**Right-angle power connector for battery storage cabinets**

**Who needs it, and why**
- Cabinet builders link battery modules with single cables. They need a one-pole connector: a socket on the module's wall and a plug on the cable.
- The door closes just in front, so the cable must leave along the wall.

**Use**
- Pushed on with one hand at 70 N or less, and locks by itself.
- Released without tools, by a thumb press of 15 N or less.
- The installer picks from at least four cable directions, and the cable stays there.
- Holds 120 N, straight out of the socket or along the cable.

**Electrical**
- 1,000 V DC, 100 A continuous, at most 2.5 W lost in the pair.
- The pack's fuse can let 2 kA through for one second.
- Never parted under load.
- Behind the wall, live metal to wall: at least 8 mm through air, 14 mm over surfaces.
- Unmated, neither mating face lets a 12 mm test finger touch live metal.

**Environment**
- -40 to 60 °C; IP67 when mated.
- Insulation to UL 94 V-0, in high-voltage orange.

**Size and mass**
- Mated, nothing more than 35 mm from the wall's outer face.
- At most 100 g a pair, without cable.

**Must fit**
- Wall: 5 mm aluminium, 19.5 mm round cut-out, four blind M4 threads on a 22 mm square.
- Busbar: one M6 screw, 24.5 mm behind the wall's outer face, put in from the busbar's side at up to 5 N m. No room for a nut.
- Cable: 25 mm², jacket 9.6 to 10.4 mm. Installers have DIN 46235 crimping dies.

**Business**
- 50,000 pairs a year, at a factory cost of €7 a pair.
- We are a mid-sized connector maker with stamping, machining, moulding and assembly. Suppliers offer castings, forgings, extrusions, sheet metal, plating, springs, rubber and printed parts.

**Design reasoning**

**Thirty-five millimetres from the wall**

The depth limit comes first. A straight plug with the cable bent behind it is the simplest connector, but a 10 mm cable bent at four diameters takes 40 mm by itself. The corner has to be inside the plug.

I look at two ways to turn it in copper. A bent 10 mm bar, with a centreline radius of one diameter, can start its bend only behind the contact, about 20 mm from the wall. The cable's axis then lies at 30 mm and a gland nut of 20.8 mm reaches 40 mm. Too deep. Instead I set a contact sleeve square on a flattened terminal. The cable's axis comes down to 19.6 mm from the wall and the nut's outside to 30 mm.

That joint could also be milled from one block. The L needs 50 x 18.75 x 10 mm of copper, or 84 g. Two turned pieces start from about 46 g of bar. At roughly €10 a kilogram that saves nearly €0.40 out of €7, before any milling time, so I turn a sleeve and a terminal, press them together and rivet.

The pin goes in the socket and the spring contact in the plug. The part that wears is then on the cable, where it can be cut off and replaced without opening the module.

**One path for 100 A, and for 2 kA**

The loss limit allows 2.5 W / (100 A)² = 0.25 milliohm. The joints take most of that, so every contact face is silver plated and many fingers share the current.

The pin is 6 mm, 28 mm². Its weakest section is 18 mm², where it is bored for a touch cap. Two kiloamperes there is 111 A/mm², which heats copper by some 60 K in a second, before its resistance climbs. Brass would need about 1.9 times the section for the same rise. The pair holds about 50 g of copper, so brass would put the metal alone near 90 g, and the 100 g limit rules it out. Pin, terminal and sleeve are copper ETP, turned from bar.

For the contact itself, a slotted copper sleeve is cheapest, but copper loses its grip with heat. I use a separate crown spring: 13 fingers, 1.05 x 0.35 mm, waisted so that the pin spreads each by 0.13 mm. Current leaves a finger's waist both ways, so the section is 2 x 13 x 1.05 x 0.35 = 9.6 mm². This is the hottest spot in a fault. It needs the beryllium copper grade with about 50% of copper's conductivity, C17460. The common C17200 has less than half that and would heat more than twice as fast.

The pin's other end is a flat tab, 12 wide and 6 thick, tapped M6 because there is no room for a nut.

**Insulation without a seam**

Two screwed half-shells would be easy to fill, but their seam would cross the insulation and need sealing. I mould both housings round their copper, in glass-filled PA6, V-0. At 50,000 a year the moulds are justified.

Behind the wall a boss 15 mm long covers the pin. Left plain, and counting the last step to the cut-out as surface, it gives about 13.6 mm of creepage. Three ribs bring that to about 16 mm.

A nylon cap snaps into the pin's tip, so the pin's metal starts 4.8 mm below the socket's mouth. In the plug a nylon nose covers the sleeve, whose rim lies 4 mm down a 7 mm hole. The nose has six grooves for six keys in the socket, which gives six cable directions. The keys are pointed and the grooves flared, so they find each other within about 12 degrees.

**The lock**

A flexing arm moulded on the plug costs nothing extra. It could be no longer than the head is deep, about 15 mm. At 2 mm thick and 1.6 mm of lift, its strain is 1.5 x 2 x 1.6 / 15² = 2.1% at every use, too much for glass-filled nylon. I choose a sliding button with a return spring.

The button crosses the plug beside the socket, and its hook reaches under the far side. Pressing it moves the hook away from the socket. The hook sits behind a lip of 18.4 mm, in a groove 1.2 mm deep. The stroke is 1.8 mm and leaves 0.35 mm of clearance. When the plug is pushed on, the lip meets a ramp on the hook and drives the button down itself.

The spring is 0.45 mm stainless wire, 3.4 mm outside, about 2 N/mm. It is compressed 2.6 mm at rest and 4.4 mm when pressed: 5.2 and 8.8 N. The button is PBT, which takes up little water and so keeps its fit in the pocket.

The button needs the space in front of the terminal. That is why the terminal is half-round there, with 1.3 mm of nylon between pocket and copper.

I size the lock for 150 N, a quarter over the brief. The hook overlaps the lip by up to 1.2 mm, on about 6.6 mm² in all, so 150 / 6.6 = 23 N/mm².

**Five places where water could get in**

- Wall: a silicone gasket 1.8 mm thick in a recess 1.4 mm deep. The rim stops the squeeze at 22%.
- Plug to socket: a ribbed silicone sleeve on the nose, ribs squeezed 25%. Two barbed tags hold it when the plug is pulled off.
- Nut to neck: a bought 14 x 1.5 O-ring in a 1.2 mm gap, 20%.
- Cable: a long silicone seal over the crimp. The nut closes its tail to 13 mm, which grips the jacket.
- Along the copper: the nylon shrinks on it.

Silicone stays soft at -40 °C, where nitrile is stiff. All but the O-ring are compression moulded. One nut on an M16 x 1.5 neck serves both cable seal and O-ring.

**Order of assembly**

The socket is moulded round its pin; cap and gasket follow. For the plug, the sleeve is riveted in the terminal, the housing is moulded round both, and the crown spring is pushed in. Button and spring go down the cable's side of the pocket until the hook has passed the nose, then on down and 3.3 mm towards the socket's axis, and a barb snaps into a window. Nose seal and O-ring come last. On site, nut and seal are threaded on the cable, the barrel is crimped, the seal is pushed home and the nut tightened.

**Check against the brief**

- Depth: met, 30 mm.
- Mass: met, about 81 g.
- Directions: met, six, each held by the keys within about 1.5 degrees, and still five on the minus pole once it has its own keys.
- Live metal to wall: met, over 11 mm through air and about 16 mm over surfaces.
- Test finger: met. The plug's 7 mm hole and the 4 mm gap round the pin stop it short of the metal. The open mating faces are finger-safe only and don't have the 8 and 14 mm.
- Release: met on spring force, 8.8 N at most, with no pull on the plug. A 10 N pull, at a friction of 0.3 on both the lip and the pocket's wall, adds 6 N and uses up the 15 N, so release under a stiff cable's pull is to be tested.
- Push-on force: to be tested. I estimate 45 N at a friction of 0.3. The ramp would jam at about 0.4, so dirt on the unlubricated button matters: before release it needs a self-lubricating grade or a flatter ramp.
- 120 N: to be tested. With all play taken up, the hook bears on only about 4.3 mm², or 35 N/mm² at 150 N. Along the cable, the short crimp and the plug's tilt need their own test.
- Loss: to be tested. My estimate is 0.15 milliohm, or 1.5 W. The temperature at 100 A in 60 °C, and 1,000 V withstand, aren't shown yet either.
- Fault current: to be tested. If no heat left it, the crown would warm by some 400 K in the second, and more as its resistance climbs. The heat flow into pin and sleeve has to be worked out first; if it is too small, the fingers must be thicker or wider.
- IP67 and temperature: to be tested. The lips on the jacket are squeezed 15% on the thinnest cable but 39% on the thickest, more than I like. A thicker seal tail in a wider nut bore would even that out, and has to be drawn.
- V-0 and orange: set for the mouldings by choice of grade, whose V-0 listing must still be checked for walls of 0.9 mm and less.
- Wall, busbar and cable: sizes met; the busbar screw's 5 N m on the moulded-in pin is to be tested. The flange has no metal sleeves, so the M4 screws need washers and only 0.6 N m. The crimp barrel is 12 mm deep, shorter than a standard lug, and takes one wide crimp.
- Cost: not costed, and open until the pieces are quoted. Bar-turned contacts, moulded-in copper, a flange without sleeves and one nut for two seals serve it.
- Pole coding: missed. There is one coding only, so nothing stops a plug going on the wrong pole, and a swapped cable can short-circuit the battery. Before release the minus pole needs five keys and grooves instead of six, and the keys must stop a wrong plug, even one pushed hard, before its sleeve reaches the pin: now they meet it about 0.5 mm too late, and on points that can crush. Longer keys alone gain little over 1 mm before they reach the nose seal, and the points take up 1.2 mm. So a longer nose in a deeper socket has to be worked out, with blunter and wider keys. They overlap the nose by only about 0.5 mm, and a trial must show how hard a push they stop. The model still has the single coding and these keys.
- A crimped plug can't be reopened at the crimp; it is cut off.

design.py (build123d, millimetres) builds the pieces and their assembly, and ends with product, the parts list, where each made piece names the folder of its shop programs. Its other words: bodies: what moves as one, the first standing still; joins: how the copies of a body hold; joints: a tree, each at 0 in the pose drawn; after: joints that move first; holds_by: the pair that keeps a setting, or hand, or load; flexible: thin and springy; stops: copies that meet at the end of a range; springs: their two ends; order: each copy with the way it comes from, and how far; show: about six seconds of the product at work; stands: false if it is held, hung or bolted down; mounted: what a wall, door or bench holds; set: formed after fitting; comes_out: pulls right out; bends: pressed aside as the other moves; seat: steadied by a rider; yearly: how many are made in a year; spec: the ratings, loads, sizes and flows of such a product; tools: tool points with their payload.

FILE: design.py
"""Right-angle energy storage connector, 1000 V, 100 A: panel socket and latching cable plug."""
from math import cos, radians, tan

from build123d import *


DRAFT = 0.6
SLOPE = tan(radians(DRAFT))
PLAY = 0.15  # a side, between mouldings

# Socket: x runs from the panel's face toward the plug
FLANGE, FLANGE_T, FLANGE_R = 30, 4.2, 2.5
SCREW_PITCH, SCREW_HOLE = 22, 4.3  # M4, ISO 273 fine, into blind holes of a panel with a cut-out of 19.5
RIM, RECESS, GASKET_T, GASKET_WEB = 0.9, 1.4, 1.8, 0.8  # the rim stops the squeeze at 22%
COLLAR_D, BOSS_D, BOSS_L = 19, 15.6, 15
SHED_D, SHED_W, SHED_PITCH = 17.6, 1.5, 3
BARREL_D, MOUTH_X, FOOT_RIB_L = 18.7, 18.8, 5.6
LIP_D, LIP_W, GROOVE_D, GROOVE_W, GROOVE_BEVEL = 18.4, 2.5, 16, 2.8, 1.2
SEAL_BORE, SEAL_BORE_L, KEY_BORE, BORE_L = 14.2, 8.2, 12.4, 17.3  # the keyed bore guides the nose within 0.1 a side
KEYS, KEY_W, KEY_R, KEY_L, KEY_LEAD = 6, 1.3, 5.5, 8, 1.2

# Pin with tab
PIN_D, PIN_TIP = 6, 14
BODY_D, BODY_END = 12, -1.5
ANCHOR_D, ANCHOR_X, ANCHOR_W = 10, -6.5, 2
TAB_T, TAB_ROOT, TAB_END = 6, -15.5, -33
BOLT_D, BOLT_SINK, BOLT_X = 6, 6.4, -24.5  # M6, ISO 261, for the busbar
CAP_L, STEM_HOLE, STEM_L, BARB_D, BARB_L = 3.8, 3, 5.4, 3.6, 1.3

# Plug: x runs from the front face to the back, the cable leaves toward -y
HEAD_W, HEAD_T, HEAD_L = 22, 15.5, 23
NECK_X, FLARE_Y, CORNER_Y = 8.75, -16, -18.8
PAD_D, PAD_H = 18.6, 1.4
RIB_X, RIB_PITCH, RIB_R, RIB_TAILS = 7, 3, 0.5, (0.5, 0.5, 17.5)
PANEL_Y, PANEL_PITCH, LABEL_Y = -13, 10, -19.2
CORE_X, CORE_R, CORE_Y, CORE_PITCH, CORE_SPAN, CORE_PIN_Y = 9.5, 7.3, -10.5, 6.8, 15.4, -19.4
WELL_D, WELL_L = LIP_D + 2 * PLAY, 8
NOSE_D, NOSE_L, NOSE_BORE, KEY_FLARE = 12.4, 9, 7, 0.6
NOSE_RIB, NOSE_WEB, STRETCH = 1.2, 0.65, 0.15  # walls of the nose seal, whose ribs are squeezed by a quarter
TAG_R, TAG_W, TAG_T = 6.6, 2.2, 0.8  # its two barbed tags go through the well's floor
NECK_RING, NECK_CORD, NECK_SEAT, NECK_LAND, NECK_SEAT_END = 14, 1.5, 14.2, 0.6, 2.5  # O-ring, squeezed by a fifth
THREAD_D, THREAD_P, NECK_L = 16, 1.5, 9  # M16 x 1.5, ISO 261; four turns engage
NECK_END = -HEAD_L - NECK_L

# Button, latch and return spring
BUTTON_X, BUTTON_Y, BUTTON_W, BUTTON_L, BUTTON_R = 4.5, -11.9, 5.8, 9.4, 0.9
BUTTON_TOP, BUTTON_FOOT, STROKE, HEEL, DISH = 13, -8, 1.8, 1.2, 0.8
FLOOR_Z = BUTTON_FOOT - STROKE
BUTTON_FRONT = BUTTON_X - BUTTON_W / 2
WINDOW_Y, WINDOW_W, WINDOW_TOP, WINDOW_H = -14.4, 3, 6, 4.3
CATCH_X, CATCH_LAND, CATCH_RISE = WELL_L - LIP_W - 0.3, 0.5, 1.5  # the lip overruns the catch by 0.3
HOOK_Y, HOOK_L, HOOK_W = -3.1, 5, CATCH_X - BUTTON_FRONT  # the catch reaches 70 degrees round, under the lip
RAMP = 0.38  # the button's travel for each mm of the plug's
SHIFT, GUIDE = 3.3, 1.2  # the button goes in SHIFT back, past the nose, then forward into guides GUIDE deep
SPRING_Y, SPRING_Z = -11.7, FLOOR_Z - 0.3
SPRING_D, SPRING_WIRE, SPRING_L, SPRING_FREE = 3.4, 0.45, 7, 9.6  # 5 N at rest, 9 N pressed

# Contacts of the plug
CRIMP_D, CRIMP_END = 10, -45
CRIMP_BORE, CRIMP_L = 7, 12  # the 7 x 10 section of DIN 46235 for 25 mm2, for one wide crimp with die 10
TONGUE_X, TONGUE_Y, TONGUE_BEVEL, EYE_T, EYE_Y = 9, -20, 2.5, 3.25, -4.5
SPIGOT_D, INTERFERENCE, RIVET_D, RIVET_H = 5, 0.04, 7, 1.5
SLEEVE_D, SLEEVE_X, SLEEVE_RIM = 9, -5, 0.5
ENTRY_D, ENTRY_L, ENTRY_SINK, ENTRY_POINT = 6.5, 12.5, 6.7, 140
ENTRY_END = ENTRY_L + ENTRY_D / 2 / tan(radians(ENTRY_POINT / 2))
CROWN_D, CROWN_L, CROWN_T, WAIST_D, WAIST_R, END_PLAY = 7, 11.8, 0.35, 5.73, 10, 0.2
FINGERS, FINGER_W, BAND_W, FINGER_ANGLE, BEND_R = 13, 1.05, 1.2, 2.5, 2 * CROWN_T
FACET = 360 / (FINGERS + 1)  # one facet stays open, so that the band closes to pass the rim
BAND_FREE = -0.3  # degrees at each bend: the free band is 0.08 wider than its chamber, and presses on the sleeve
BAND_R = (CROWN_D / 2 - BEND_R - CROWN_T) * cos(radians(FACET / 2)) + BEND_R  # inside, to a flat
CROWN_X = SLEEVE_X + SLEEVE_RIM + END_PLAY / 2 + CROWN_L
WAIST_X = BAND_W + (BAND_R - WAIST_D / 2) / tan(radians(FINGER_ANGLE))

# Gland: y runs from each piece's mouth
SEAL_D, SEAL_L, SEAL_COLLAR, JACKET_D = 13.4, 27.5, 14.2, 10  # the jacket of a 25 mm2 cable, 9.6 to 10.4
SEAL_LIP_D, SEAL_LIP_PITCH = 9.4, 1.7
CLAMP_D, CLAMP_FROM = 13, 30.5  # the nut closes the seal's tail to this and squeezes its lips by a quarter
NUT_D, NUT_L, NUT_MOUTH, NUT_TAIL = 20.8, 38, 19.2, 18.6
GRIP_FROM, GRIP_TO, TAIL_FROM = 2.5, 28, 32
FLUTE_GROUPS, FLUTES, FLUTE_R, FLUTE_STEP = 6, 4, 0.75, 9.5


def keys(*sections):
    """A ring of keys or keyways through sections (x, inner radius, width)."""
    with BuildPart() as key:
        for x, radius, width in sections:
            with BuildSketch(Plane.YZ.offset(x)), Locations((radius, 0)):
                Rectangle(1.5, width, align=(Align.MIN, Align.CENTER))
        loft(ruled=True)
    return [key.part.rotate(Axis.X, k * 360 / KEYS) for k in range(KEYS)]


def make_socket_housing():
    lip, floor, step = MOUTH_X - LIP_W, MOUTH_X - BORE_L, MOUTH_X - SEAL_BORE_L
    groove = lip - GROOVE_W
    with BuildPart() as housing:
        with BuildSketch(Plane.YZ):
            RectangleRounded(FLANGE, FLANGE, FLANGE_R)
        extrude(amount=FLANGE_T, taper=1)
        fillet(housing.edges().group_by(Axis.X)[-1], 0.4)
        with BuildSketch(Plane.YZ):  # gasket recess
            RectangleRounded(FLANGE - 2 * RIM, FLANGE - 2 * RIM, FLANGE_R - RIM)
        extrude(amount=RECESS, taper=1, mode=Mode.SUBTRACT)
        with BuildSketch(Plane.YZ):
            with GridLocations(SCREW_PITCH, SCREW_PITCH, 2, 2):
                Circle(SCREW_HOLE / 2)
        extrude(amount=FLANGE_T, mode=Mode.SUBTRACT)
        with BuildSketch() as outline:
            with Locations(*[(-k * SHED_PITCH + SHED_W / 2, BOSS_D / 2) for k in (2, 3, 4)]):  # creepage ribs
                Trapezoid(SHED_W + 0.2, (SHED_D - BOSS_D) / 2, 82, align=(Align.CENTER, Align.MIN))
            fillet(outline.vertices().group_by(Axis.Y)[-1], 0.4)
            Polygon((-BOSS_L, 0), (MOUTH_X, 0), (MOUTH_X, LIP_D / 2 - 0.4), (MOUTH_X - 1.1, LIP_D / 2), (lip, LIP_D / 2),
                    (lip, GROOVE_D / 2), (groove, GROOVE_D / 2), (groove - GROOVE_BEVEL, BARREL_D / 2 - 0.1), (FLANGE_T, BARREL_D / 2),
                    (RECESS, COLLAR_D / 2), (-SHED_PITCH, COLLAR_D / 2 - 0.1), (-SHED_PITCH, BOSS_D / 2),
                    (0.3 - BOSS_L, BOSS_D / 2), (-BOSS_L, BOSS_D / 2 - 0.3), align=None)
        revolve(axis=Axis.X)
        with BuildSketch(Plane.YZ.offset(FLANGE_T)):  # four ribs at the barrel's foot
            with PolarLocations(BARREL_D / 2, 4):
                Rectangle(0.9, 1)
        extrude(amount=FOOT_RIB_L, taper=DRAFT)
        with BuildSketch():  # sealing bore and keyed bore
            Polygon((floor, 0), (MOUTH_X, 0), (MOUTH_X, SEAL_BORE / 2 + 0.6), (MOUTH_X - 1, SEAL_BORE / 2 + 0.07), (step, SEAL_BORE / 2),
                    (step - 0.8, KEY_BORE / 2 + 0.09), (floor, KEY_BORE / 2), align=None)
        revolve(axis=Axis.X, mode=Mode.SUBTRACT)
        draft = KEY_L * SLOPE  # pointed keys set the cable's angle
        add(keys((floor, KEY_R, KEY_W), (floor + KEY_L - KEY_LEAD, KEY_R + draft, KEY_W - 2 * draft), (floor + KEY_L, KEY_R + 0.1, 0.2)))
        add(make_pin(), mode=Mode.SUBTRACT)
    return housing.part


def make_pin():
    ledge, hole = PIN_TIP - STEM_L, PIN_TIP - STEM_L - BARB_L - 0.5
    with BuildPart() as pin:
        with BuildSketch():
            Polygon((TAB_END, 0), (hole - 0.9, 0), (hole, STEM_HOLE / 2), (PIN_TIP, STEM_HOLE / 2),
                    (PIN_TIP, PIN_D / 2 - 0.1), (PIN_TIP - 0.3, PIN_D / 2), (BODY_END, PIN_D / 2), (BODY_END, BODY_D / 2),
                    (TAB_END + 0.3, BODY_D / 2), (TAB_END, BODY_D / 2 - 0.3), align=None)
            with Locations((ANCHOR_X, ANCHOR_D / 2)):
                Rectangle(ANCHOR_W, BODY_D, align=Align.MIN, mode=Mode.SUBTRACT)
            with Locations((ledge - BARB_L, 0)):
                Rectangle(BARB_L, BARB_D / 2, align=Align.MIN, mode=Mode.SUBTRACT)
        revolve(axis=Axis.X)
        with Locations((TAB_END, TAB_T, 0), (TAB_END, -TAB_T, 0)):
            Box(TAB_ROOT - TAB_END, TAB_T, BODY_D, align=(Align.MIN, Align.CENTER, Align.CENTER), mode=Mode.SUBTRACT)
        with Locations(Location((BOLT_X, -TAB_T / 2, 0), (90, 0, 0))):
            CounterSinkHole(BOLT_D / 2, BOLT_SINK / 2, counter_sink_angle=90)
    return pin.part


def make_touch_cap():
    stem, barb = STEM_HOLE / 2 - 0.06, -STEM_L - 0.2
    end = barb - BARB_L + 0.1
    with BuildPart() as cap:
        with BuildSketch():
            Polygon((end, 0), (CAP_L, 0), (CAP_L - 0.1, 2), (CAP_L / 2, PIN_D / 2 - 0.1), (0, PIN_D / 2 - 0.1), (0, stem), (barb, stem),
                    (barb, BARB_D / 2), (barb - 0.3, BARB_D / 2), (end, stem - 0.1), align=None)
        revolve(axis=Axis.X)
        with BuildSketch():  # split stem
            with Locations((end, 0)):
                SlotOverall(-2 * end, 1)
        extrude(amount=BARB_D, both=True, mode=Mode.SUBTRACT)
        with Locations((barb, 0, STEM_HOLE / 2), (barb, 0, -STEM_HOLE / 2)):  # flats let the closed barbs pass
            Box(BARB_L, BARB_D, 1, align=(Align.MAX, Align.CENTER, Align.CENTER), mode=Mode.SUBTRACT)
    return cap.part


def make_gasket():
    side = FLANGE - 2 * (RIM + PLAY)
    with BuildPart() as gasket:
        with BuildSketch(Plane.YZ):
            RectangleRounded(side, side, FLANGE_R - RIM)
        extrude(amount=GASKET_WEB)
        with BuildSketch(Plane.YZ):  # a bead round each opening, with room beside it to bulge
            Circle(COLLAR_D / 2 + 1.7)
            with GridLocations(SCREW_PITCH, SCREW_PITCH, 2, 2):
                Circle(SCREW_HOLE / 2 + 0.7)
        extrude(amount=GASKET_T)
        with BuildSketch(Plane.YZ):
            Circle(COLLAR_D / 2 - 0.3)  # stretched over the collar
            with GridLocations(SCREW_PITCH, SCREW_PITCH, 2, 2):
                Circle(SCREW_HOLE / 2)
        extrude(amount=GASKET_T, mode=Mode.SUBTRACT)
    return gasket.part


def thread_groove():
    """One turn of the ISO 68 groove, with the allowance of class 6e."""
    root, crest = THREAD_D / 2 - 0.54 * THREAD_P - 0.04, THREAD_D / 2 + 0.03
    narrow = THREAD_P / 8
    wide = narrow + (crest - root) * tan(radians(30))
    with BuildPart() as groove:
        with BuildLine():
            Helix(THREAD_P, THREAD_P, THREAD_D / 2)
        with BuildSketch(Plane.XZ):
            Polygon((root, -narrow), (crest, -wide), (crest, wide), (root, narrow), align=None)
        sweep(is_frenet=True)
    return groove.part


def well():
    """The room for the socket's barrel in the plug's front."""
    with BuildPart() as room:
        with BuildSketch(Plane.YZ):
            Circle(WELL_D / 2 + WELL_L * SLOPE)
        extrude(amount=WELL_L, taper=DRAFT)
    return room.part


def button_pocket():
    gap = 2 * (PLAY + (HEAD_W / 2 - BUTTON_FOOT) * SLOPE)
    back, top = WINDOW_Y - PLAY, BUTTON_FOOT + GUIDE
    with BuildPart() as room:
        with BuildSketch(Plane.XY.offset(HEAD_W / 2)):
            with Locations((BUTTON_X, BUTTON_Y - HEEL / 2)):
                RectangleRounded(BUTTON_W + gap, BUTTON_L + HEEL + gap, 0.8)
            with Locations((CATCH_X - HOOK_W / 2, HOOK_Y - SHIFT - 1)):  # way in for the hook
                Rectangle(HOOK_W + gap, 2 + gap)
        extrude(amount=FLOOR_Z - HEAD_W / 2, taper=DRAFT)
        with BuildSketch(Plane.YZ):  # a slope leads the button's foot forward and then backs it
            Polygon((back + 0.03, FLOOR_Z), (back, top), (back - 4, top + 4), (back - 4, FLOOR_Z), align=None)
        extrude(amount=WELL_L, dir=(1, 0, 0), mode=Mode.SUBTRACT)
        with BuildSketch(Plane((BUTTON_X, WINDOW_Y, top + 4))):  # way through it for the spring
            Rectangle(SPRING_D + 0.4, 5.2)
        extrude(amount=FLOOR_Z - top - 4, taper=DRAFT)
        with BuildSketch(Plane((BUTTON_X, SPRING_Y, FLOOR_Z))):  # spring seat
            Circle(SPRING_D / 2 + 0.4)
        extrude(amount=SPRING_Z - FLOOR_Z, taper=45)
    return room.part


def hook_slot():
    """Guides the button's hook under the well, and drains it"""
    with BuildPart() as room:
        with BuildSketch(Plane((CATCH_X - HOOK_W / 2, HOOK_Y - HOOK_L / 2, -HEAD_W / 2))):
            Rectangle(HOOK_W + 2 * PLAY, HOOK_L + 4 * PLAY)
        extrude(amount=HOOK_L, taper=DRAFT)
    return room.part


def make_plug_housing():
    half, shoulder = HEAD_W / 2, NUT_MOUTH / 2
    with BuildPart() as housing:
        with BuildSketch(Plane.YZ):
            Circle(half)
            Rectangle(HEAD_L, HEAD_W, align=(Align.MAX, Align.CENTER))
        extrude(amount=2 * NECK_X)
        with BuildSketch():  # the back flares out to the neck
            Polygon((2 * NECK_X, CORNER_Y), (2 * NECK_X, HEAD_W), (HEAD_T, HEAD_W), (HEAD_T, FLARE_Y), align=None)
        extrude(amount=HEAD_W, both=True, mode=Mode.SUBTRACT)
        fillet(housing.edges().group_by(Axis.X)[0].filter_by_position(Axis.Y, FLARE_Y, HEAD_W), 0.4)
        fillet(housing.edges().filter_by_position(Axis.X, HEAD_T - 0.1, HEAD_T + 0.1).filter_by_position(Axis.Y, FLARE_Y + 1, HEAD_W), 0.8)
        neck_plane, neck_axis = Plane((NECK_X, -HEAD_L, 0)), Axis((NECK_X, 0, 0), (0, 1, 0))
        with BuildSketch(neck_plane):  # conical shoulder
            Polygon((shoulder, 0), (shoulder + 6, 0), (shoulder + 6, 5.5), align=None)
        revolve(axis=neck_axis, mode=Mode.SUBTRACT)
        with BuildSketch(neck_plane):  # threaded neck with its O-ring groove
            Polygon((0, 0), (0, -NECK_L), (THREAD_D / 2 - 0.9, -NECK_L), (THREAD_D / 2, 0.7 - NECK_L), (THREAD_D / 2, -NECK_SEAT_END - 0.1),
                    (NECK_SEAT / 2, -NECK_SEAT_END), (NECK_SEAT / 2, -NECK_LAND), (THREAD_D / 2, -NECK_LAND), (THREAD_D / 2, 0), align=None)
        revolve(axis=neck_axis)
        with Locations(*[Location((NECK_X, NECK_END + (k - 1) * THREAD_P, 0), (-90, 0, 60)) for k in range(6)]):
            add(thread_groove(), mode=Mode.SUBTRACT)
        with BuildSketch(Plane.YZ.offset(HEAD_T)):  # thumb pad
            Circle(PAD_D / 2)
        extrude(amount=PAD_H, taper=10)
        for k, tail in enumerate(RIB_TAILS):  # grip ribs round the head
            with BuildLine(Plane.YZ.offset(RIB_X + k * RIB_PITCH)) as path:
                arc = CenterArc((0, 0), half - 0.1, -90, 180)
                Line((-tail, 0.1 - half), arc @ 0)
                Line(arc @ 1, (-tail, half - 0.1))
            with BuildSketch(Plane.XZ.offset(tail)):
                with Locations((RIB_X + k * RIB_PITCH, 0.1 - half)):
                    Circle(RIB_R)
            sweep(path=path.wire())

        add(well(), mode=Mode.SUBTRACT)
        add(button_pocket(), mode=Mode.SUBTRACT)
        add(hook_slot(), mode=Mode.SUBTRACT)
        draft, way_r, way_w = NOSE_L * SLOPE, KEY_R - PLAY, KEY_W + 2 * PLAY
        with BuildSketch():  # nose: one unbroken wall from the well's floor to past the sleeve's mouth
            Polygon((SLEEVE_X, 0), (WELL_L, 0), (WELL_L, NOSE_D / 2 + WELL_L * SLOPE), (0.4 - NOSE_L, NOSE_D / 2 - draft),
                    (-NOSE_L, NOSE_D / 2 - 0.4), (-NOSE_L, NOSE_BORE / 2 + 0.05), (SLEEVE_X, NOSE_BORE / 2), align=None)
        revolve(axis=Axis.X)
        add(keys((-NOSE_L, way_r - 0.02, way_w + 2 * KEY_FLARE), (KEY_LEAD - NOSE_L, way_r, way_w), (-0.6, way_r + draft, way_w - 2 * draft)),
            mode=Mode.SUBTRACT)

        with BuildSketch(Plane((BUTTON_X + 0.3, BUTTON_Y - 0.3, half))):  # the pocket's dished mouth
            RectangleRounded(BUTTON_W + 2.6, BUTTON_L + 3.8, 1.8)
        extrude(amount=-DISH, taper=25, mode=Mode.SUBTRACT)
        with BuildSketch(Plane.YZ) as panels:  # two sunk panels and a label field
            with Locations((PANEL_Y, 0)), GridLocations(0, PANEL_PITCH, 1, 2):
                Rectangle(8, 7)
            Circle(12, mode=Mode.SUBTRACT)
            with Locations((LABEL_Y, 0)):
                Rectangle(2.4, 8.4)
        extrude(amount=0.3, mode=Mode.SUBTRACT)
        with BuildSketch(Plane.YZ):  # window for the button's barb
            with Locations((WINDOW_Y, WINDOW_TOP - WINDOW_H / 2)):
                Rectangle(WINDOW_W, WINDOW_H)
        extrude(amount=BUTTON_X, mode=Mode.SUBTRACT)

        with BuildSketch(Plane.YZ.offset(2 * NECK_X)):  # coring in the back
            with PolarLocations(CORE_R, 5, -90, 225):
                SlotOverall(4.6, 1.8, rotation=90)
            with Locations((CORE_Y, 0)), GridLocations(CORE_PITCH, CORE_SPAN, 2, 2):
                SlotOverall(5.4, 2.6)
            with Locations((CORE_PIN_Y, 0)), GridLocations(0, CORE_SPAN, 1, 2):
                Circle(1.25)
        extrude(amount=CORE_X - 2 * NECK_X, taper=DRAFT, mode=Mode.SUBTRACT)
        with BuildSketch(Plane.YZ.offset(WELL_L)):  # holes for the nose seal's tags
            with GridLocations(0, 2 * (TAG_R + STRETCH) + TAG_T, 1, 2):
                Rectangle(TAG_W + 0.1, TAG_T + 2 * STRETCH)
        extrude(amount=CORE_X - WELL_L, mode=Mode.SUBTRACT)
        with BuildSketch(Plane.YZ.offset(HEAD_T + PAD_H)):  # dish in the thumb pad
            Circle(5.5)
        extrude(amount=-PAD_H, taper=30, mode=Mode.SUBTRACT)
        add(contact_room(), mode=Mode.SUBTRACT)
    return housing.part


def make_nose_seal():
    bore = NOSE_D / 2 - STRETCH
    web, foot, neck = bore + NOSE_WEB, TAG_R + TAG_T, TAG_W / 2
    tag = [(WELL_L, neck), (CORE_X + 0.1, neck), (CORE_X + 0.1, neck + 0.5), (CORE_X + 0.5, neck + 0.5), (CORE_X + 1.8, neck - 0.3)]
    with BuildPart() as seal:
        with BuildSketch():
            Polygon((0.3, bore), (WELL_L - 0.5, bore), (WELL_L, bore + 0.3), (WELL_L, foot + 0.1), (WELL_L - 0.2, foot + 0.1),
                    (WELL_L - 1, web), (0.3, web), align=None)
            with Locations((1.2, web), (3.4, web)):
                Ellipse(0.7, NOSE_RIB - NOSE_WEB)
        revolve(axis=Axis.X)
        with BuildSketch(Plane.XY.offset(TAG_R), Plane.XY.offset(-foot)):
            Polygon(*[(x, -y) for x, y in tag], *reversed(tag), align=None)
        extrude(amount=TAG_T)
    return seal.part


def terminal_blank():
    with BuildPart() as blank:
        with BuildSketch():
            Polygon((0, CRIMP_END), (CRIMP_D / 2 - 0.4, CRIMP_END), (CRIMP_D / 2, CRIMP_END + 0.4),
                    (CRIMP_D / 2, CRIMP_D / 2 - TONGUE_BEVEL), (CRIMP_D / 2 - TONGUE_BEVEL, CRIMP_D / 2), (0, CRIMP_D / 2), align=None)
        revolve(axis=Axis.Y)
        with Locations((TONGUE_X - NECK_X, TONGUE_Y, 0)):  # half-round tongue behind the latch
            Box(CRIMP_D, -CRIMP_END, 2 * CRIMP_D, align=(Align.MAX, Align.MIN, Align.CENTER), mode=Mode.SUBTRACT)
        with Locations((TONGUE_X - NECK_X + EYE_T, EYE_Y, 0)):  # flat for the rivet's head
            Box(CRIMP_D, -CRIMP_END, 2 * CRIMP_D, align=(Align.MIN, Align.MIN, Align.CENTER), mode=Mode.SUBTRACT)
    return blank.part


def contact_room():
    """What terminal and sleeve take up in the plug's moulding."""
    with BuildPart() as room:
        with Locations((NECK_X, 0, 0)):
            add(terminal_blank())
        with BuildSketch(Plane.YZ.offset(SLEEVE_X)):
            Circle(SLEEVE_D / 2)
        extrude(amount=TONGUE_X - SLEEVE_X)
        with Locations((SLEEVE_X, 0, 0)):
            add(make_contact_sleeve())
    return room.part


def make_crimp_terminal():
    floor = CRIMP_END + CRIMP_L
    with BuildPart() as terminal:
        add(terminal_blank())
        with BuildSketch():
            Polygon((0, CRIMP_END), (CRIMP_BORE / 2 + 0.4, CRIMP_END), (CRIMP_BORE / 2, CRIMP_END + 0.4), (CRIMP_BORE / 2, floor),
                    (0, floor + 0.3 * CRIMP_BORE), align=None)
        revolve(axis=Axis.Y, mode=Mode.SUBTRACT)
        with Locations(Location((TONGUE_X - NECK_X, 0, 0), (0, -90, 0))):  # eye, reamed for the sleeve
            CounterSinkHole(SPIGOT_D / 2, SPIGOT_D / 2 + 0.25, counter_sink_angle=90)
    return terminal.part


def make_contact_sleeve():  # its spigot is pressed through the terminal's eye and riveted over
    length, spigot = TONGUE_X - SLEEVE_X, (SPIGOT_D + INTERFERENCE) / 2
    head, end = length + EYE_T, length + EYE_T + RIVET_H
    with BuildPart() as sleeve:
        with BuildSketch():
            Polygon((0, ENTRY_SINK / 2), ((ENTRY_SINK - ENTRY_D) / 2 / tan(radians(30)), ENTRY_D / 2), (ENTRY_L, ENTRY_D / 2),
                    (ENTRY_END, 0), (end, 0), (end, spigot), (end - 0.5, RIVET_D / 2), (head, RIVET_D / 2), (head, spigot),
                    (length, spigot), (length, SLEEVE_D / 2), (0, SLEEVE_D / 2), align=None)
            with Locations((SLEEVE_RIM, 0)):  # chamber for the crown spring
                Rectangle(CROWN_L + END_PLAY, CROWN_D / 2, align=Align.MIN, mode=Mode.SUBTRACT)
        revolve(axis=Axis.X)
    return sleeve.part


def make_crown_spring():  # it goes in band first, and its fingers' tips spring out behind the sleeve's rim
    tip = WAIST_D / 2 + (CROWN_L - WAIST_X) * tan(radians(FINGER_ANGLE))
    seam = CROWN_D * tan(radians(0.6 * FACET))
    with BuildPart() as crown:
        with BuildSketch(Plane.YZ):
            for t, mode in ((CROWN_T, Mode.ADD), (0, Mode.SUBTRACT)):
                with BuildSketch(mode=mode) as band:
                    RegularPolygon(BAND_R + t, FINGERS + 1, major_radius=False, rotation=FACET / 2)
                    fillet(band.vertices(), BEND_R + t)
            Polygon((0, 0), (CROWN_D, -seam), (CROWN_D, seam), align=None, mode=Mode.SUBTRACT)
        extrude(amount=BAND_W - 0.2)
        with BuildSketch():
            with BuildLine():
                FilletPolyline((0, BAND_R), (BAND_W, BAND_R), (WAIST_X, WAIST_D / 2), (CROWN_L, tip), radius=(2 * BEND_R, WAIST_R))
                offset(amount=CROWN_T, side=Side.LEFT)
            make_face()
        finger = extrude(amount=FINGER_W / 2, both=True, mode=Mode.PRIVATE)
        add([finger.rotate(Axis.X, (k + 1) * FACET) for k in range(FINGERS)])
    return crown.part


def button_coring():
    """Hollows the button and frees its snap arm."""
    front, shelf, roof = BUTTON_FRONT, SPRING_Z + SPRING_L + 1.5, HEAD_W / 2 - DISH
    with BuildPart() as room:
        with BuildSketch(Plane.XZ.offset(-BUTTON_Y - BUTTON_L / 2 - 0.5)):
            Polygon((front + 0.8, shelf - 0.8), (front + 1.9, shelf - 0.8), (front + 1.9, shelf), (front + 3.2, shelf), (front + 3.2, roof),
                    (front - 1.2, roof), (front - 1.2, WINDOW_TOP), (front + 0.8, WINDOW_TOP), align=None)
        extrude(amount=BUTTON_L + HEEL + 1, taper=DRAFT)
    return room.part


def make_button():
    front, heel = BUTTON_FRONT, HEAD_W / 2 - DISH - GUIDE
    grow = (BUTTON_TOP - BUTTON_FOOT) * SLOPE
    x, y, parting = BUTTON_W / 2 + grow, BUTTON_L / 2 + grow, BUTTON_Y - WINDOW_Y
    side = [(x - (y + parting) * SLOPE, -y), (x, parting), (x - (y - parting) * SLOPE, y)]
    with BuildPart() as button:
        with BuildSketch(Plane((BUTTON_X, BUTTON_Y, BUTTON_TOP), (1, 0, 0), (0, 0, -1))) as top:
            Polygon(*side, *[(-u, v) for u, v in reversed(side)], align=None)
            ends = top.vertices().group_by(Axis.Y)
            fillet(ends[0] + ends[-1], BUTTON_R + grow)
        extrude(amount=BUTTON_TOP - BUTTON_FOOT, taper=DRAFT)
        with BuildSketch(Plane((BUTTON_X, BUTTON_Y + 2.8, BUTTON_TOP))):  # two grip lines
            with GridLocations(0, 1.3, 1, 2):
                Rectangle(3.8, 0.6)
        extrude(amount=0.2, taper=30)
        with BuildSketch(Plane((BUTTON_X, BUTTON_Y - y - HEEL, heel))):  # heel
            RectangleRounded(BUTTON_W - 0.4, 3 * HEEL, HEEL, align=(Align.CENTER, Align.MIN))
        extrude(amount=GUIDE + DISH)
        with Locations((BUTTON_X, WINDOW_Y, heel)):  # the stem is narrower than the head
            Box(2 * BUTTON_W, BUTTON_L, HEAD_W, align=(Align.CENTER, Align.MAX, Align.MAX), mode=Mode.SUBTRACT)
        with Locations((CATCH_X, HOOK_Y, STROKE - HEAD_W / 2)):  # hook
            Box(HOOK_W, HOOK_L, HOOK_L, align=(Align.MAX, Align.MAX, Align.MIN))
        with BuildSketch(Plane.YZ.offset(CATCH_X)):  # room for the lip behind the catch
            Circle(WELL_D / 2 + PLAY)
        extrude(amount=WELL_L, mode=Mode.SUBTRACT)
        for way in ((1, 0, 0), (-1, 0, -RAMP)):  # its land, and a ramp that the lip meets at the hook's tip
            with BuildSketch(Plane.YZ.offset(CATCH_X - CATCH_LAND)):
                with Locations((0, CATCH_RISE)):
                    Circle(LIP_D / 2 + 0.25)
            extrude(amount=HOOK_W + 0.6, dir=way, mode=Mode.SUBTRACT)
        with BuildSketch(Plane.YZ):  # the lip passes here when the button is down
            with Locations((0, STROKE)):
                Circle(LIP_D / 2 + 0.35)
        extrude(amount=WELL_L, mode=Mode.SUBTRACT)
        add(button_coring(), mode=Mode.SUBTRACT)
        with BuildSketch(Plane.XZ.offset(-WINDOW_Y)):  # barb
            Polygon((front + 0.2, WINDOW_TOP - 1.8), (front + 0.2, WINDOW_TOP), (front - 0.95, WINDOW_TOP),
                    (front - 0.95, WINDOW_TOP - 0.2), align=None)
        extrude(amount=0.2 - WINDOW_W / 2)
        with BuildSketch(Plane((BUTTON_X, SPRING_Y, BUTTON_FOOT))):  # the spring goes in with the button, in this bore
            Circle(SPRING_D / 2 + PLAY)
        extrude(amount=SPRING_Z + SPRING_L - BUTTON_FOOT, taper=DRAFT, mode=Mode.SUBTRACT)
    return button.part


def make_return_spring():
    with BuildPart() as spring:
        with BuildSketch():
            Circle(SPRING_D / 2)
            Circle(SPRING_D / 2 - SPRING_WIRE, mode=Mode.SUBTRACT)
        extrude(amount=SPRING_L)
    return spring.part


def make_o_ring(bore, cord):
    with BuildPart() as ring:
        Torus((bore + cord) / 2, cord / 2)
    return ring.part


def make_cable_seal():
    barrel, bore = CRIMP_END - NECK_END - 0.5, JACKET_D / 2 + 0.2
    with BuildPart() as seal:
        with BuildSketch():
            Polygon((CRIMP_D / 2 + 0.3, 0), (CRIMP_D / 2 - 0.1, -0.8), (CRIMP_D / 2 - 0.1, barrel), (bore, barrel - 1), (bore, -SEAL_L),
                    (SEAL_D / 2 - 0.4, -SEAL_L), (SEAL_D / 2, 0.8 - SEAL_L), (SEAL_D / 2, -1.8), (SEAL_COLLAR / 2, -1.4),
                    (SEAL_COLLAR / 2, -0.3), (SEAL_COLLAR / 2 - 0.3, 0), align=None)
            with Locations(*[(SEAL_LIP_D / 2, 1.2 + k * SEAL_LIP_PITCH - SEAL_L) for k in range(3)]):  # lips on the jacket
                Circle(0.7, align=(Align.MIN, Align.CENTER))
        revolve(axis=Axis.Y)
    return seal.part


def make_gland_nut():
    mouth, bore = NECK_SEAT / 2 + 0.8 * NECK_CORD, SEAL_COLLAR / 2 + 0.1
    floor, hole = 0.6 - NECK_L - SEAL_L, JACKET_D / 2 + 0.4
    with BuildPart() as nut:
        with BuildSketch():  # O-ring bore
            Polygon((mouth + 0.45, 0), (mouth, -1.2), (mouth, -NECK_SEAT_END), (THREAD_D / 2, -NECK_SEAT_END), (THREAD_D / 2, -NECK_L - 1),
                    (bore, -NECK_L - 1.5), (bore - 0.25, 2 - CLAMP_FROM), (CLAMP_D / 2, -CLAMP_FROM), (CLAMP_D / 2 - 0.08, floor),
                    (hole + 0.05, floor), (hole, -NUT_L), (NUT_TAIL / 2 - 0.7, -NUT_L), (NUT_TAIL / 2 - 0.1, 0.6 - NUT_L), (NUT_TAIL / 2, -TAIL_FROM),
                    (NUT_D / 2 - (GRIP_TO - GRIP_FROM) * SLOPE, -GRIP_TO), (NUT_D / 2, -GRIP_FROM), (NUT_MOUTH / 2 + 0.1, 0.5 - GRIP_FROM),
                    (NUT_MOUTH / 2, 0), align=None)
        revolve(axis=Axis.Y)
        with BuildSketch(Plane.XZ.offset(TAIL_FROM)):  # grip flutes
            for k in range(FLUTES):
                with PolarLocations(NUT_D / 2 + 0.05, FLUTE_GROUPS, (k - (FLUTES - 1) / 2) * FLUTE_STEP + 90):
                    Circle(FLUTE_R)
        extrude(amount=-TAIL_FROM, taper=DRAFT, mode=Mode.SUBTRACT)
    return nut.part


AXIS_Z = FLANGE / 2
MATE, SEAL_BACK, NUT_BACK = 20, NECK_END - CRIMP_END, 48
SOCKET_X = WELL_L - MOUTH_X - MATE
NUT_TURN = 360 * NUT_BACK / THREAD_P
ORANGE, NYLON = "#f26a21 plastic", "PA6-GF30 V0"

product = {
    "name": "Right-angle energy storage connector",
    "yearly": 50000,
    "pieces": {
        "Socket housing": {"folder": "socket_housing", "material": NYLON, "finish": ORANGE},
        "Pin": {"folder": "pin", "material": "copper ETP", "finish": "silver"},
        "Touch cap": {"folder": "touch_cap", "material": "PA6 V0", "finish": ORANGE},
        "Gasket": {"folder": "gasket", "material": "silicone", "finish": "#f0eeea rubber"},
        "Plug housing": {"folder": "plug_housing", "material": NYLON, "finish": ORANGE, "threads": [
            {"male": True, "d": THREAD_D, "pitch": THREAD_P, "from": [NECK_X, NECK_END, 0], "to": [NECK_X, -HEAD_L - NECK_SEAT_END, 0]}]},
        "Crimp terminal": {"folder": "crimp_terminal", "material": "copper ETP", "finish": "silver"},
        "Contact sleeve": {"folder": "contact_sleeve", "material": "copper ETP", "finish": "silver", "set": True},
        # The crown's strip is the high-conductivity grade C17460 HT, 50% IACS, listed by its family
        "Crown spring": {"folder": "crown_spring", "material": "beryllium copper", "finish": "silver", "flexible": True},
        "Button": {"folder": "button", "material": "PBT-GF30 V0", "finish": ORANGE},
        "Return spring": {"folder": "return_spring", "material": "stainless steel 304", "finish": "stainless steel"},
        "Nose seal": {"folder": "nose_seal", "material": "silicone", "finish": "#8c2015 rubber"},
        "Neck seal": {"bought": f"ORING {NECK_RING}x{NECK_CORD}", "material": "silicone", "finish": "#8c2015 rubber"},
        "Cable seal": {"folder": "cable_seal", "material": "silicone", "finish": "#f0eeea rubber"},
        "Gland nut": {"folder": "gland_nut", "material": NYLON, "finish": ORANGE, "threads": [
            {"male": False, "d": THREAD_D, "pitch": THREAD_P, "from": [0, -GRIP_FROM, 0], "to": [0, -NECK_L - 1, 0]}]},
    },
    "bodies": {
        "plug": ["Plug housing-1", "Crimp terminal-1", "Contact sleeve-1", "Crown spring-1", "Nose seal-1", "Neck seal-1", "Return spring-1"],
        "socket": ["Socket housing-1", "Pin-1", "Touch cap-1", "Gasket-1"],
        "button": ["Button-1"], "seal": ["Cable seal-1"], "nut": ["Gland nut-1"],
    },
    "joins": [
        ["Socket housing-1", "Pin-1", "overmould"], ["Touch cap-1", "Pin-1", "snap"],
        ["Gasket-1", "Socket housing-1", "press"],  # stretched 3% over the collar, then clamped by the panel
        ["Contact sleeve-1", "Crimp terminal-1", "press"], ["Contact sleeve-1", "Crimp terminal-1", "stake"],
        ["Nose seal-1", "Plug housing-1", "snap"],
        ["Button-1", "Plug housing-1", "snap"],  # the barb only keeps the button in, and it still slides
        ["Plug housing-1", "Crimp terminal-1", "overmould"], ["Plug housing-1", "Contact sleeve-1", "overmould"],
    ],
    "joints": [
        # In use the plug moves, and goes on at any of six angles; the lip cams the button down, and a thumb is needed only to part
        {"name": "mate", "type": "slide", "on": "plug", "moves": "socket", "at": [0, 0, AXIS_Z], "axis": [1, 0, 0], "range": [0, MATE],
         "after": {"press": STROKE}, "comes_out": True, "holds_by": ["Button-1", "Socket housing-1"]},
        {"name": "press", "type": "slide", "on": "plug", "moves": "button", "at": [BUTTON_X, BUTTON_Y, AXIS_Z], "axis": [0, 0, -1], "range": [0, STROKE]},
        {"name": "seat", "type": "slide", "on": "plug", "moves": "seal", "at": [NECK_X, CRIMP_END, AXIS_Z], "axis": [0, 1, 0],
         "range": [0, SEAL_BACK], "comes_out": True},
        # The nut slides along the cable, and only its last four turns are on the thread, where the neck seal locks it
        {"name": "tighten", "type": "screw", "on": "plug", "moves": "nut", "at": [NECK_X, NECK_END, AXIS_Z], "axis": [0, 1, 0],
         "pitch": THREAD_P, "range": [0, NUT_TURN], "after": {"seat": SEAL_BACK}, "comes_out": True},
    ],
    "stops": [
        {"joint": "mate", "at": MATE, "between": ["Plug housing-1", "Socket housing-1"]},
        {"joint": "press", "at": 0, "between": ["Button-1", "Plug housing-1"]},
        {"joint": "press", "at": STROKE, "between": ["Button-1", "Plug housing-1"]},
        {"joint": "seat", "at": SEAL_BACK, "between": ["Cable seal-1", "Plug housing-1"]},
        {"joint": "tighten", "at": NUT_TURN, "between": ["Gland nut-1", "Plug housing-1"]},
    ],
    # The crown spring's fingers are drawn free; the pin spreads them by 0.13, and 0.1 further they lie flat on the sleeve
    "bends": [["Crown spring-1", "Pin-1"], ["Crown spring-1", "Touch cap-1"]],
    "springs": [{"copy": "Return spring-1", "from": ["plug", [BUTTON_X, SPRING_Y, AXIS_Z + SPRING_Z]],
                 "to": ["button", [BUTTON_X, SPRING_Y, AXIS_Z + SPRING_Z + SPRING_L]]}],
    "order": [
        {"put": ["Crimp terminal-1"]},
        {"put": ["Contact sleeve-1"], "from": [-1, 0, 0], "travel": 15},
        {"put": ["Plug housing-1"], "from": [0, 0, 1], "travel": 20},  # moulded in place, with no way in
        {"put": ["Crown spring-1"], "from": [-1, 0, 0], "travel": 20},
        {"group": "latch", "steps": [{"put": ["Button-1"]}, {"put": ["Return spring-1"], "from": [0, 0, -1], "travel": 10}]},
        {"put": ["@latch"], "path": [[0, 0, GUIDE], [0, -SHIFT, SHIFT], [0, 0, 20]]},
        {"put": ["Nose seal-1"], "from": [-1, 0, 0], "travel": 25},
        {"put": ["Neck seal-1"], "from": [0, -1, 0], "travel": 25},
        {"group": "socket", "steps": [
            {"put": ["Pin-1"]},
            {"put": ["Socket housing-1"], "from": [1, 0, 0], "travel": 35},  # moulded in place, with no way in
            {"put": ["Touch cap-1"], "from": [1, 0, 0], "travel": 15},
            {"put": ["Gasket-1"], "from": [-1, 0, 0], "travel": 40},
        ]},
        {"put": ["@socket"], "from": [-1, 0, 0], "travel": 20},
        # Nut and seal are threaded on the installer's cable before it is crimped; the cable is left out
        {"put": ["Cable seal-1"], "from": [0, -1, 0], "travel": 20},
        {"put": ["Gland nut-1"], "from": [0, -1, 0], "travel": 20},
    ],
    "show": [
        {"move": {"seat": SEAL_BACK}, "seconds": 0.7},
        {"move": {"tighten": NUT_TURN}, "seconds": 2},
        {"move": {"mate": MATE - 5.5}, "seconds": 0.7},
        {"move": {"mate": MATE - 2.5, "press": CATCH_RISE}, "seconds": 0.3},
        {"move": {"mate": MATE}, "seconds": 0.3},
        {"move": {"press": 0}, "seconds": 0.5},
        {"move": {"press": STROKE}, "seconds": 0.7},
        {"move": {"mate": 0}, "seconds": 0.8},
        {"move": {"press": 0}, "seconds": 0.2},
    ],
    "stands": False,
    "mounted": ["Socket housing-1"],
    "spec": {
        "volts": 1000, "amps": 100, "ka": 2, "watts_lost": 2, "ip": 67, "grams": 81,
        "mates": [["Pin-1", f"M{BOLT_D}"], ["Socket housing-1", f"holes {SCREW_PITCH}"], ["Crimp terminal-1", "crimp barrel 25 mm2"]],
        "swap": {"pull": [1, 0, 0], "grip": "Plug housing-1", "release": "press", "live": False, "tools": False},
        "work": [{"drive": "press", "by": "finger", "out": "press", "travel": STROKE}],
        "loads": [{"on": "Crimp terminal-1", "newtons": 150, "way": [0, -1, 0]},
                  {"on": "Socket housing-1", "newtons": 150, "way": [1, 0, 0]}, {"joint": "press", "newtons": 100}],
    },
}

if __name__ == "__main__":
    socket, plug = Location((SOCKET_X, 0, AXIS_Z)), Location((0, 0, AXIS_Z))
    assembly = Compound(children=[
        socket * make_socket_housing(),  # Socket housing-1
        socket * make_pin(),  # Pin-1
        socket * Location((PIN_TIP, 0, 0)) * make_touch_cap(),  # Touch cap-1
        socket * Location((RECESS - GASKET_T, 0, 0)) * make_gasket(),  # Gasket-1
        plug * make_plug_housing(),  # Plug housing-1
        plug * Location((NECK_X, 0, 0)) * make_crimp_terminal(),  # Crimp terminal-1
        plug * Location((SLEEVE_X, 0, 0)) * make_contact_sleeve(),  # Contact sleeve-1
        plug * Location((CROWN_X, 0, 0), (0, 180, 0)) * make_crown_spring(),  # Crown spring-1
        plug * make_button(),  # Button-1
        plug * Location((BUTTON_X, SPRING_Y, SPRING_Z)) * make_return_spring(),  # Return spring-1
        plug * make_nose_seal(),  # Nose seal-1
        plug * Location((NECK_X, -HEAD_L - (NECK_LAND + NECK_SEAT_END) / 2, 0), (90, 0, 0)) * make_o_ring(NECK_RING, NECK_CORD),  # Neck seal-1
        plug * Location((NECK_X, NECK_END - SEAL_BACK, 0)) * make_cable_seal(),  # Cable seal-1
        plug * Location((NECK_X, -HEAD_L - NUT_BACK, 0)) * make_gland_nut(),  # Gland nut-1
    ])
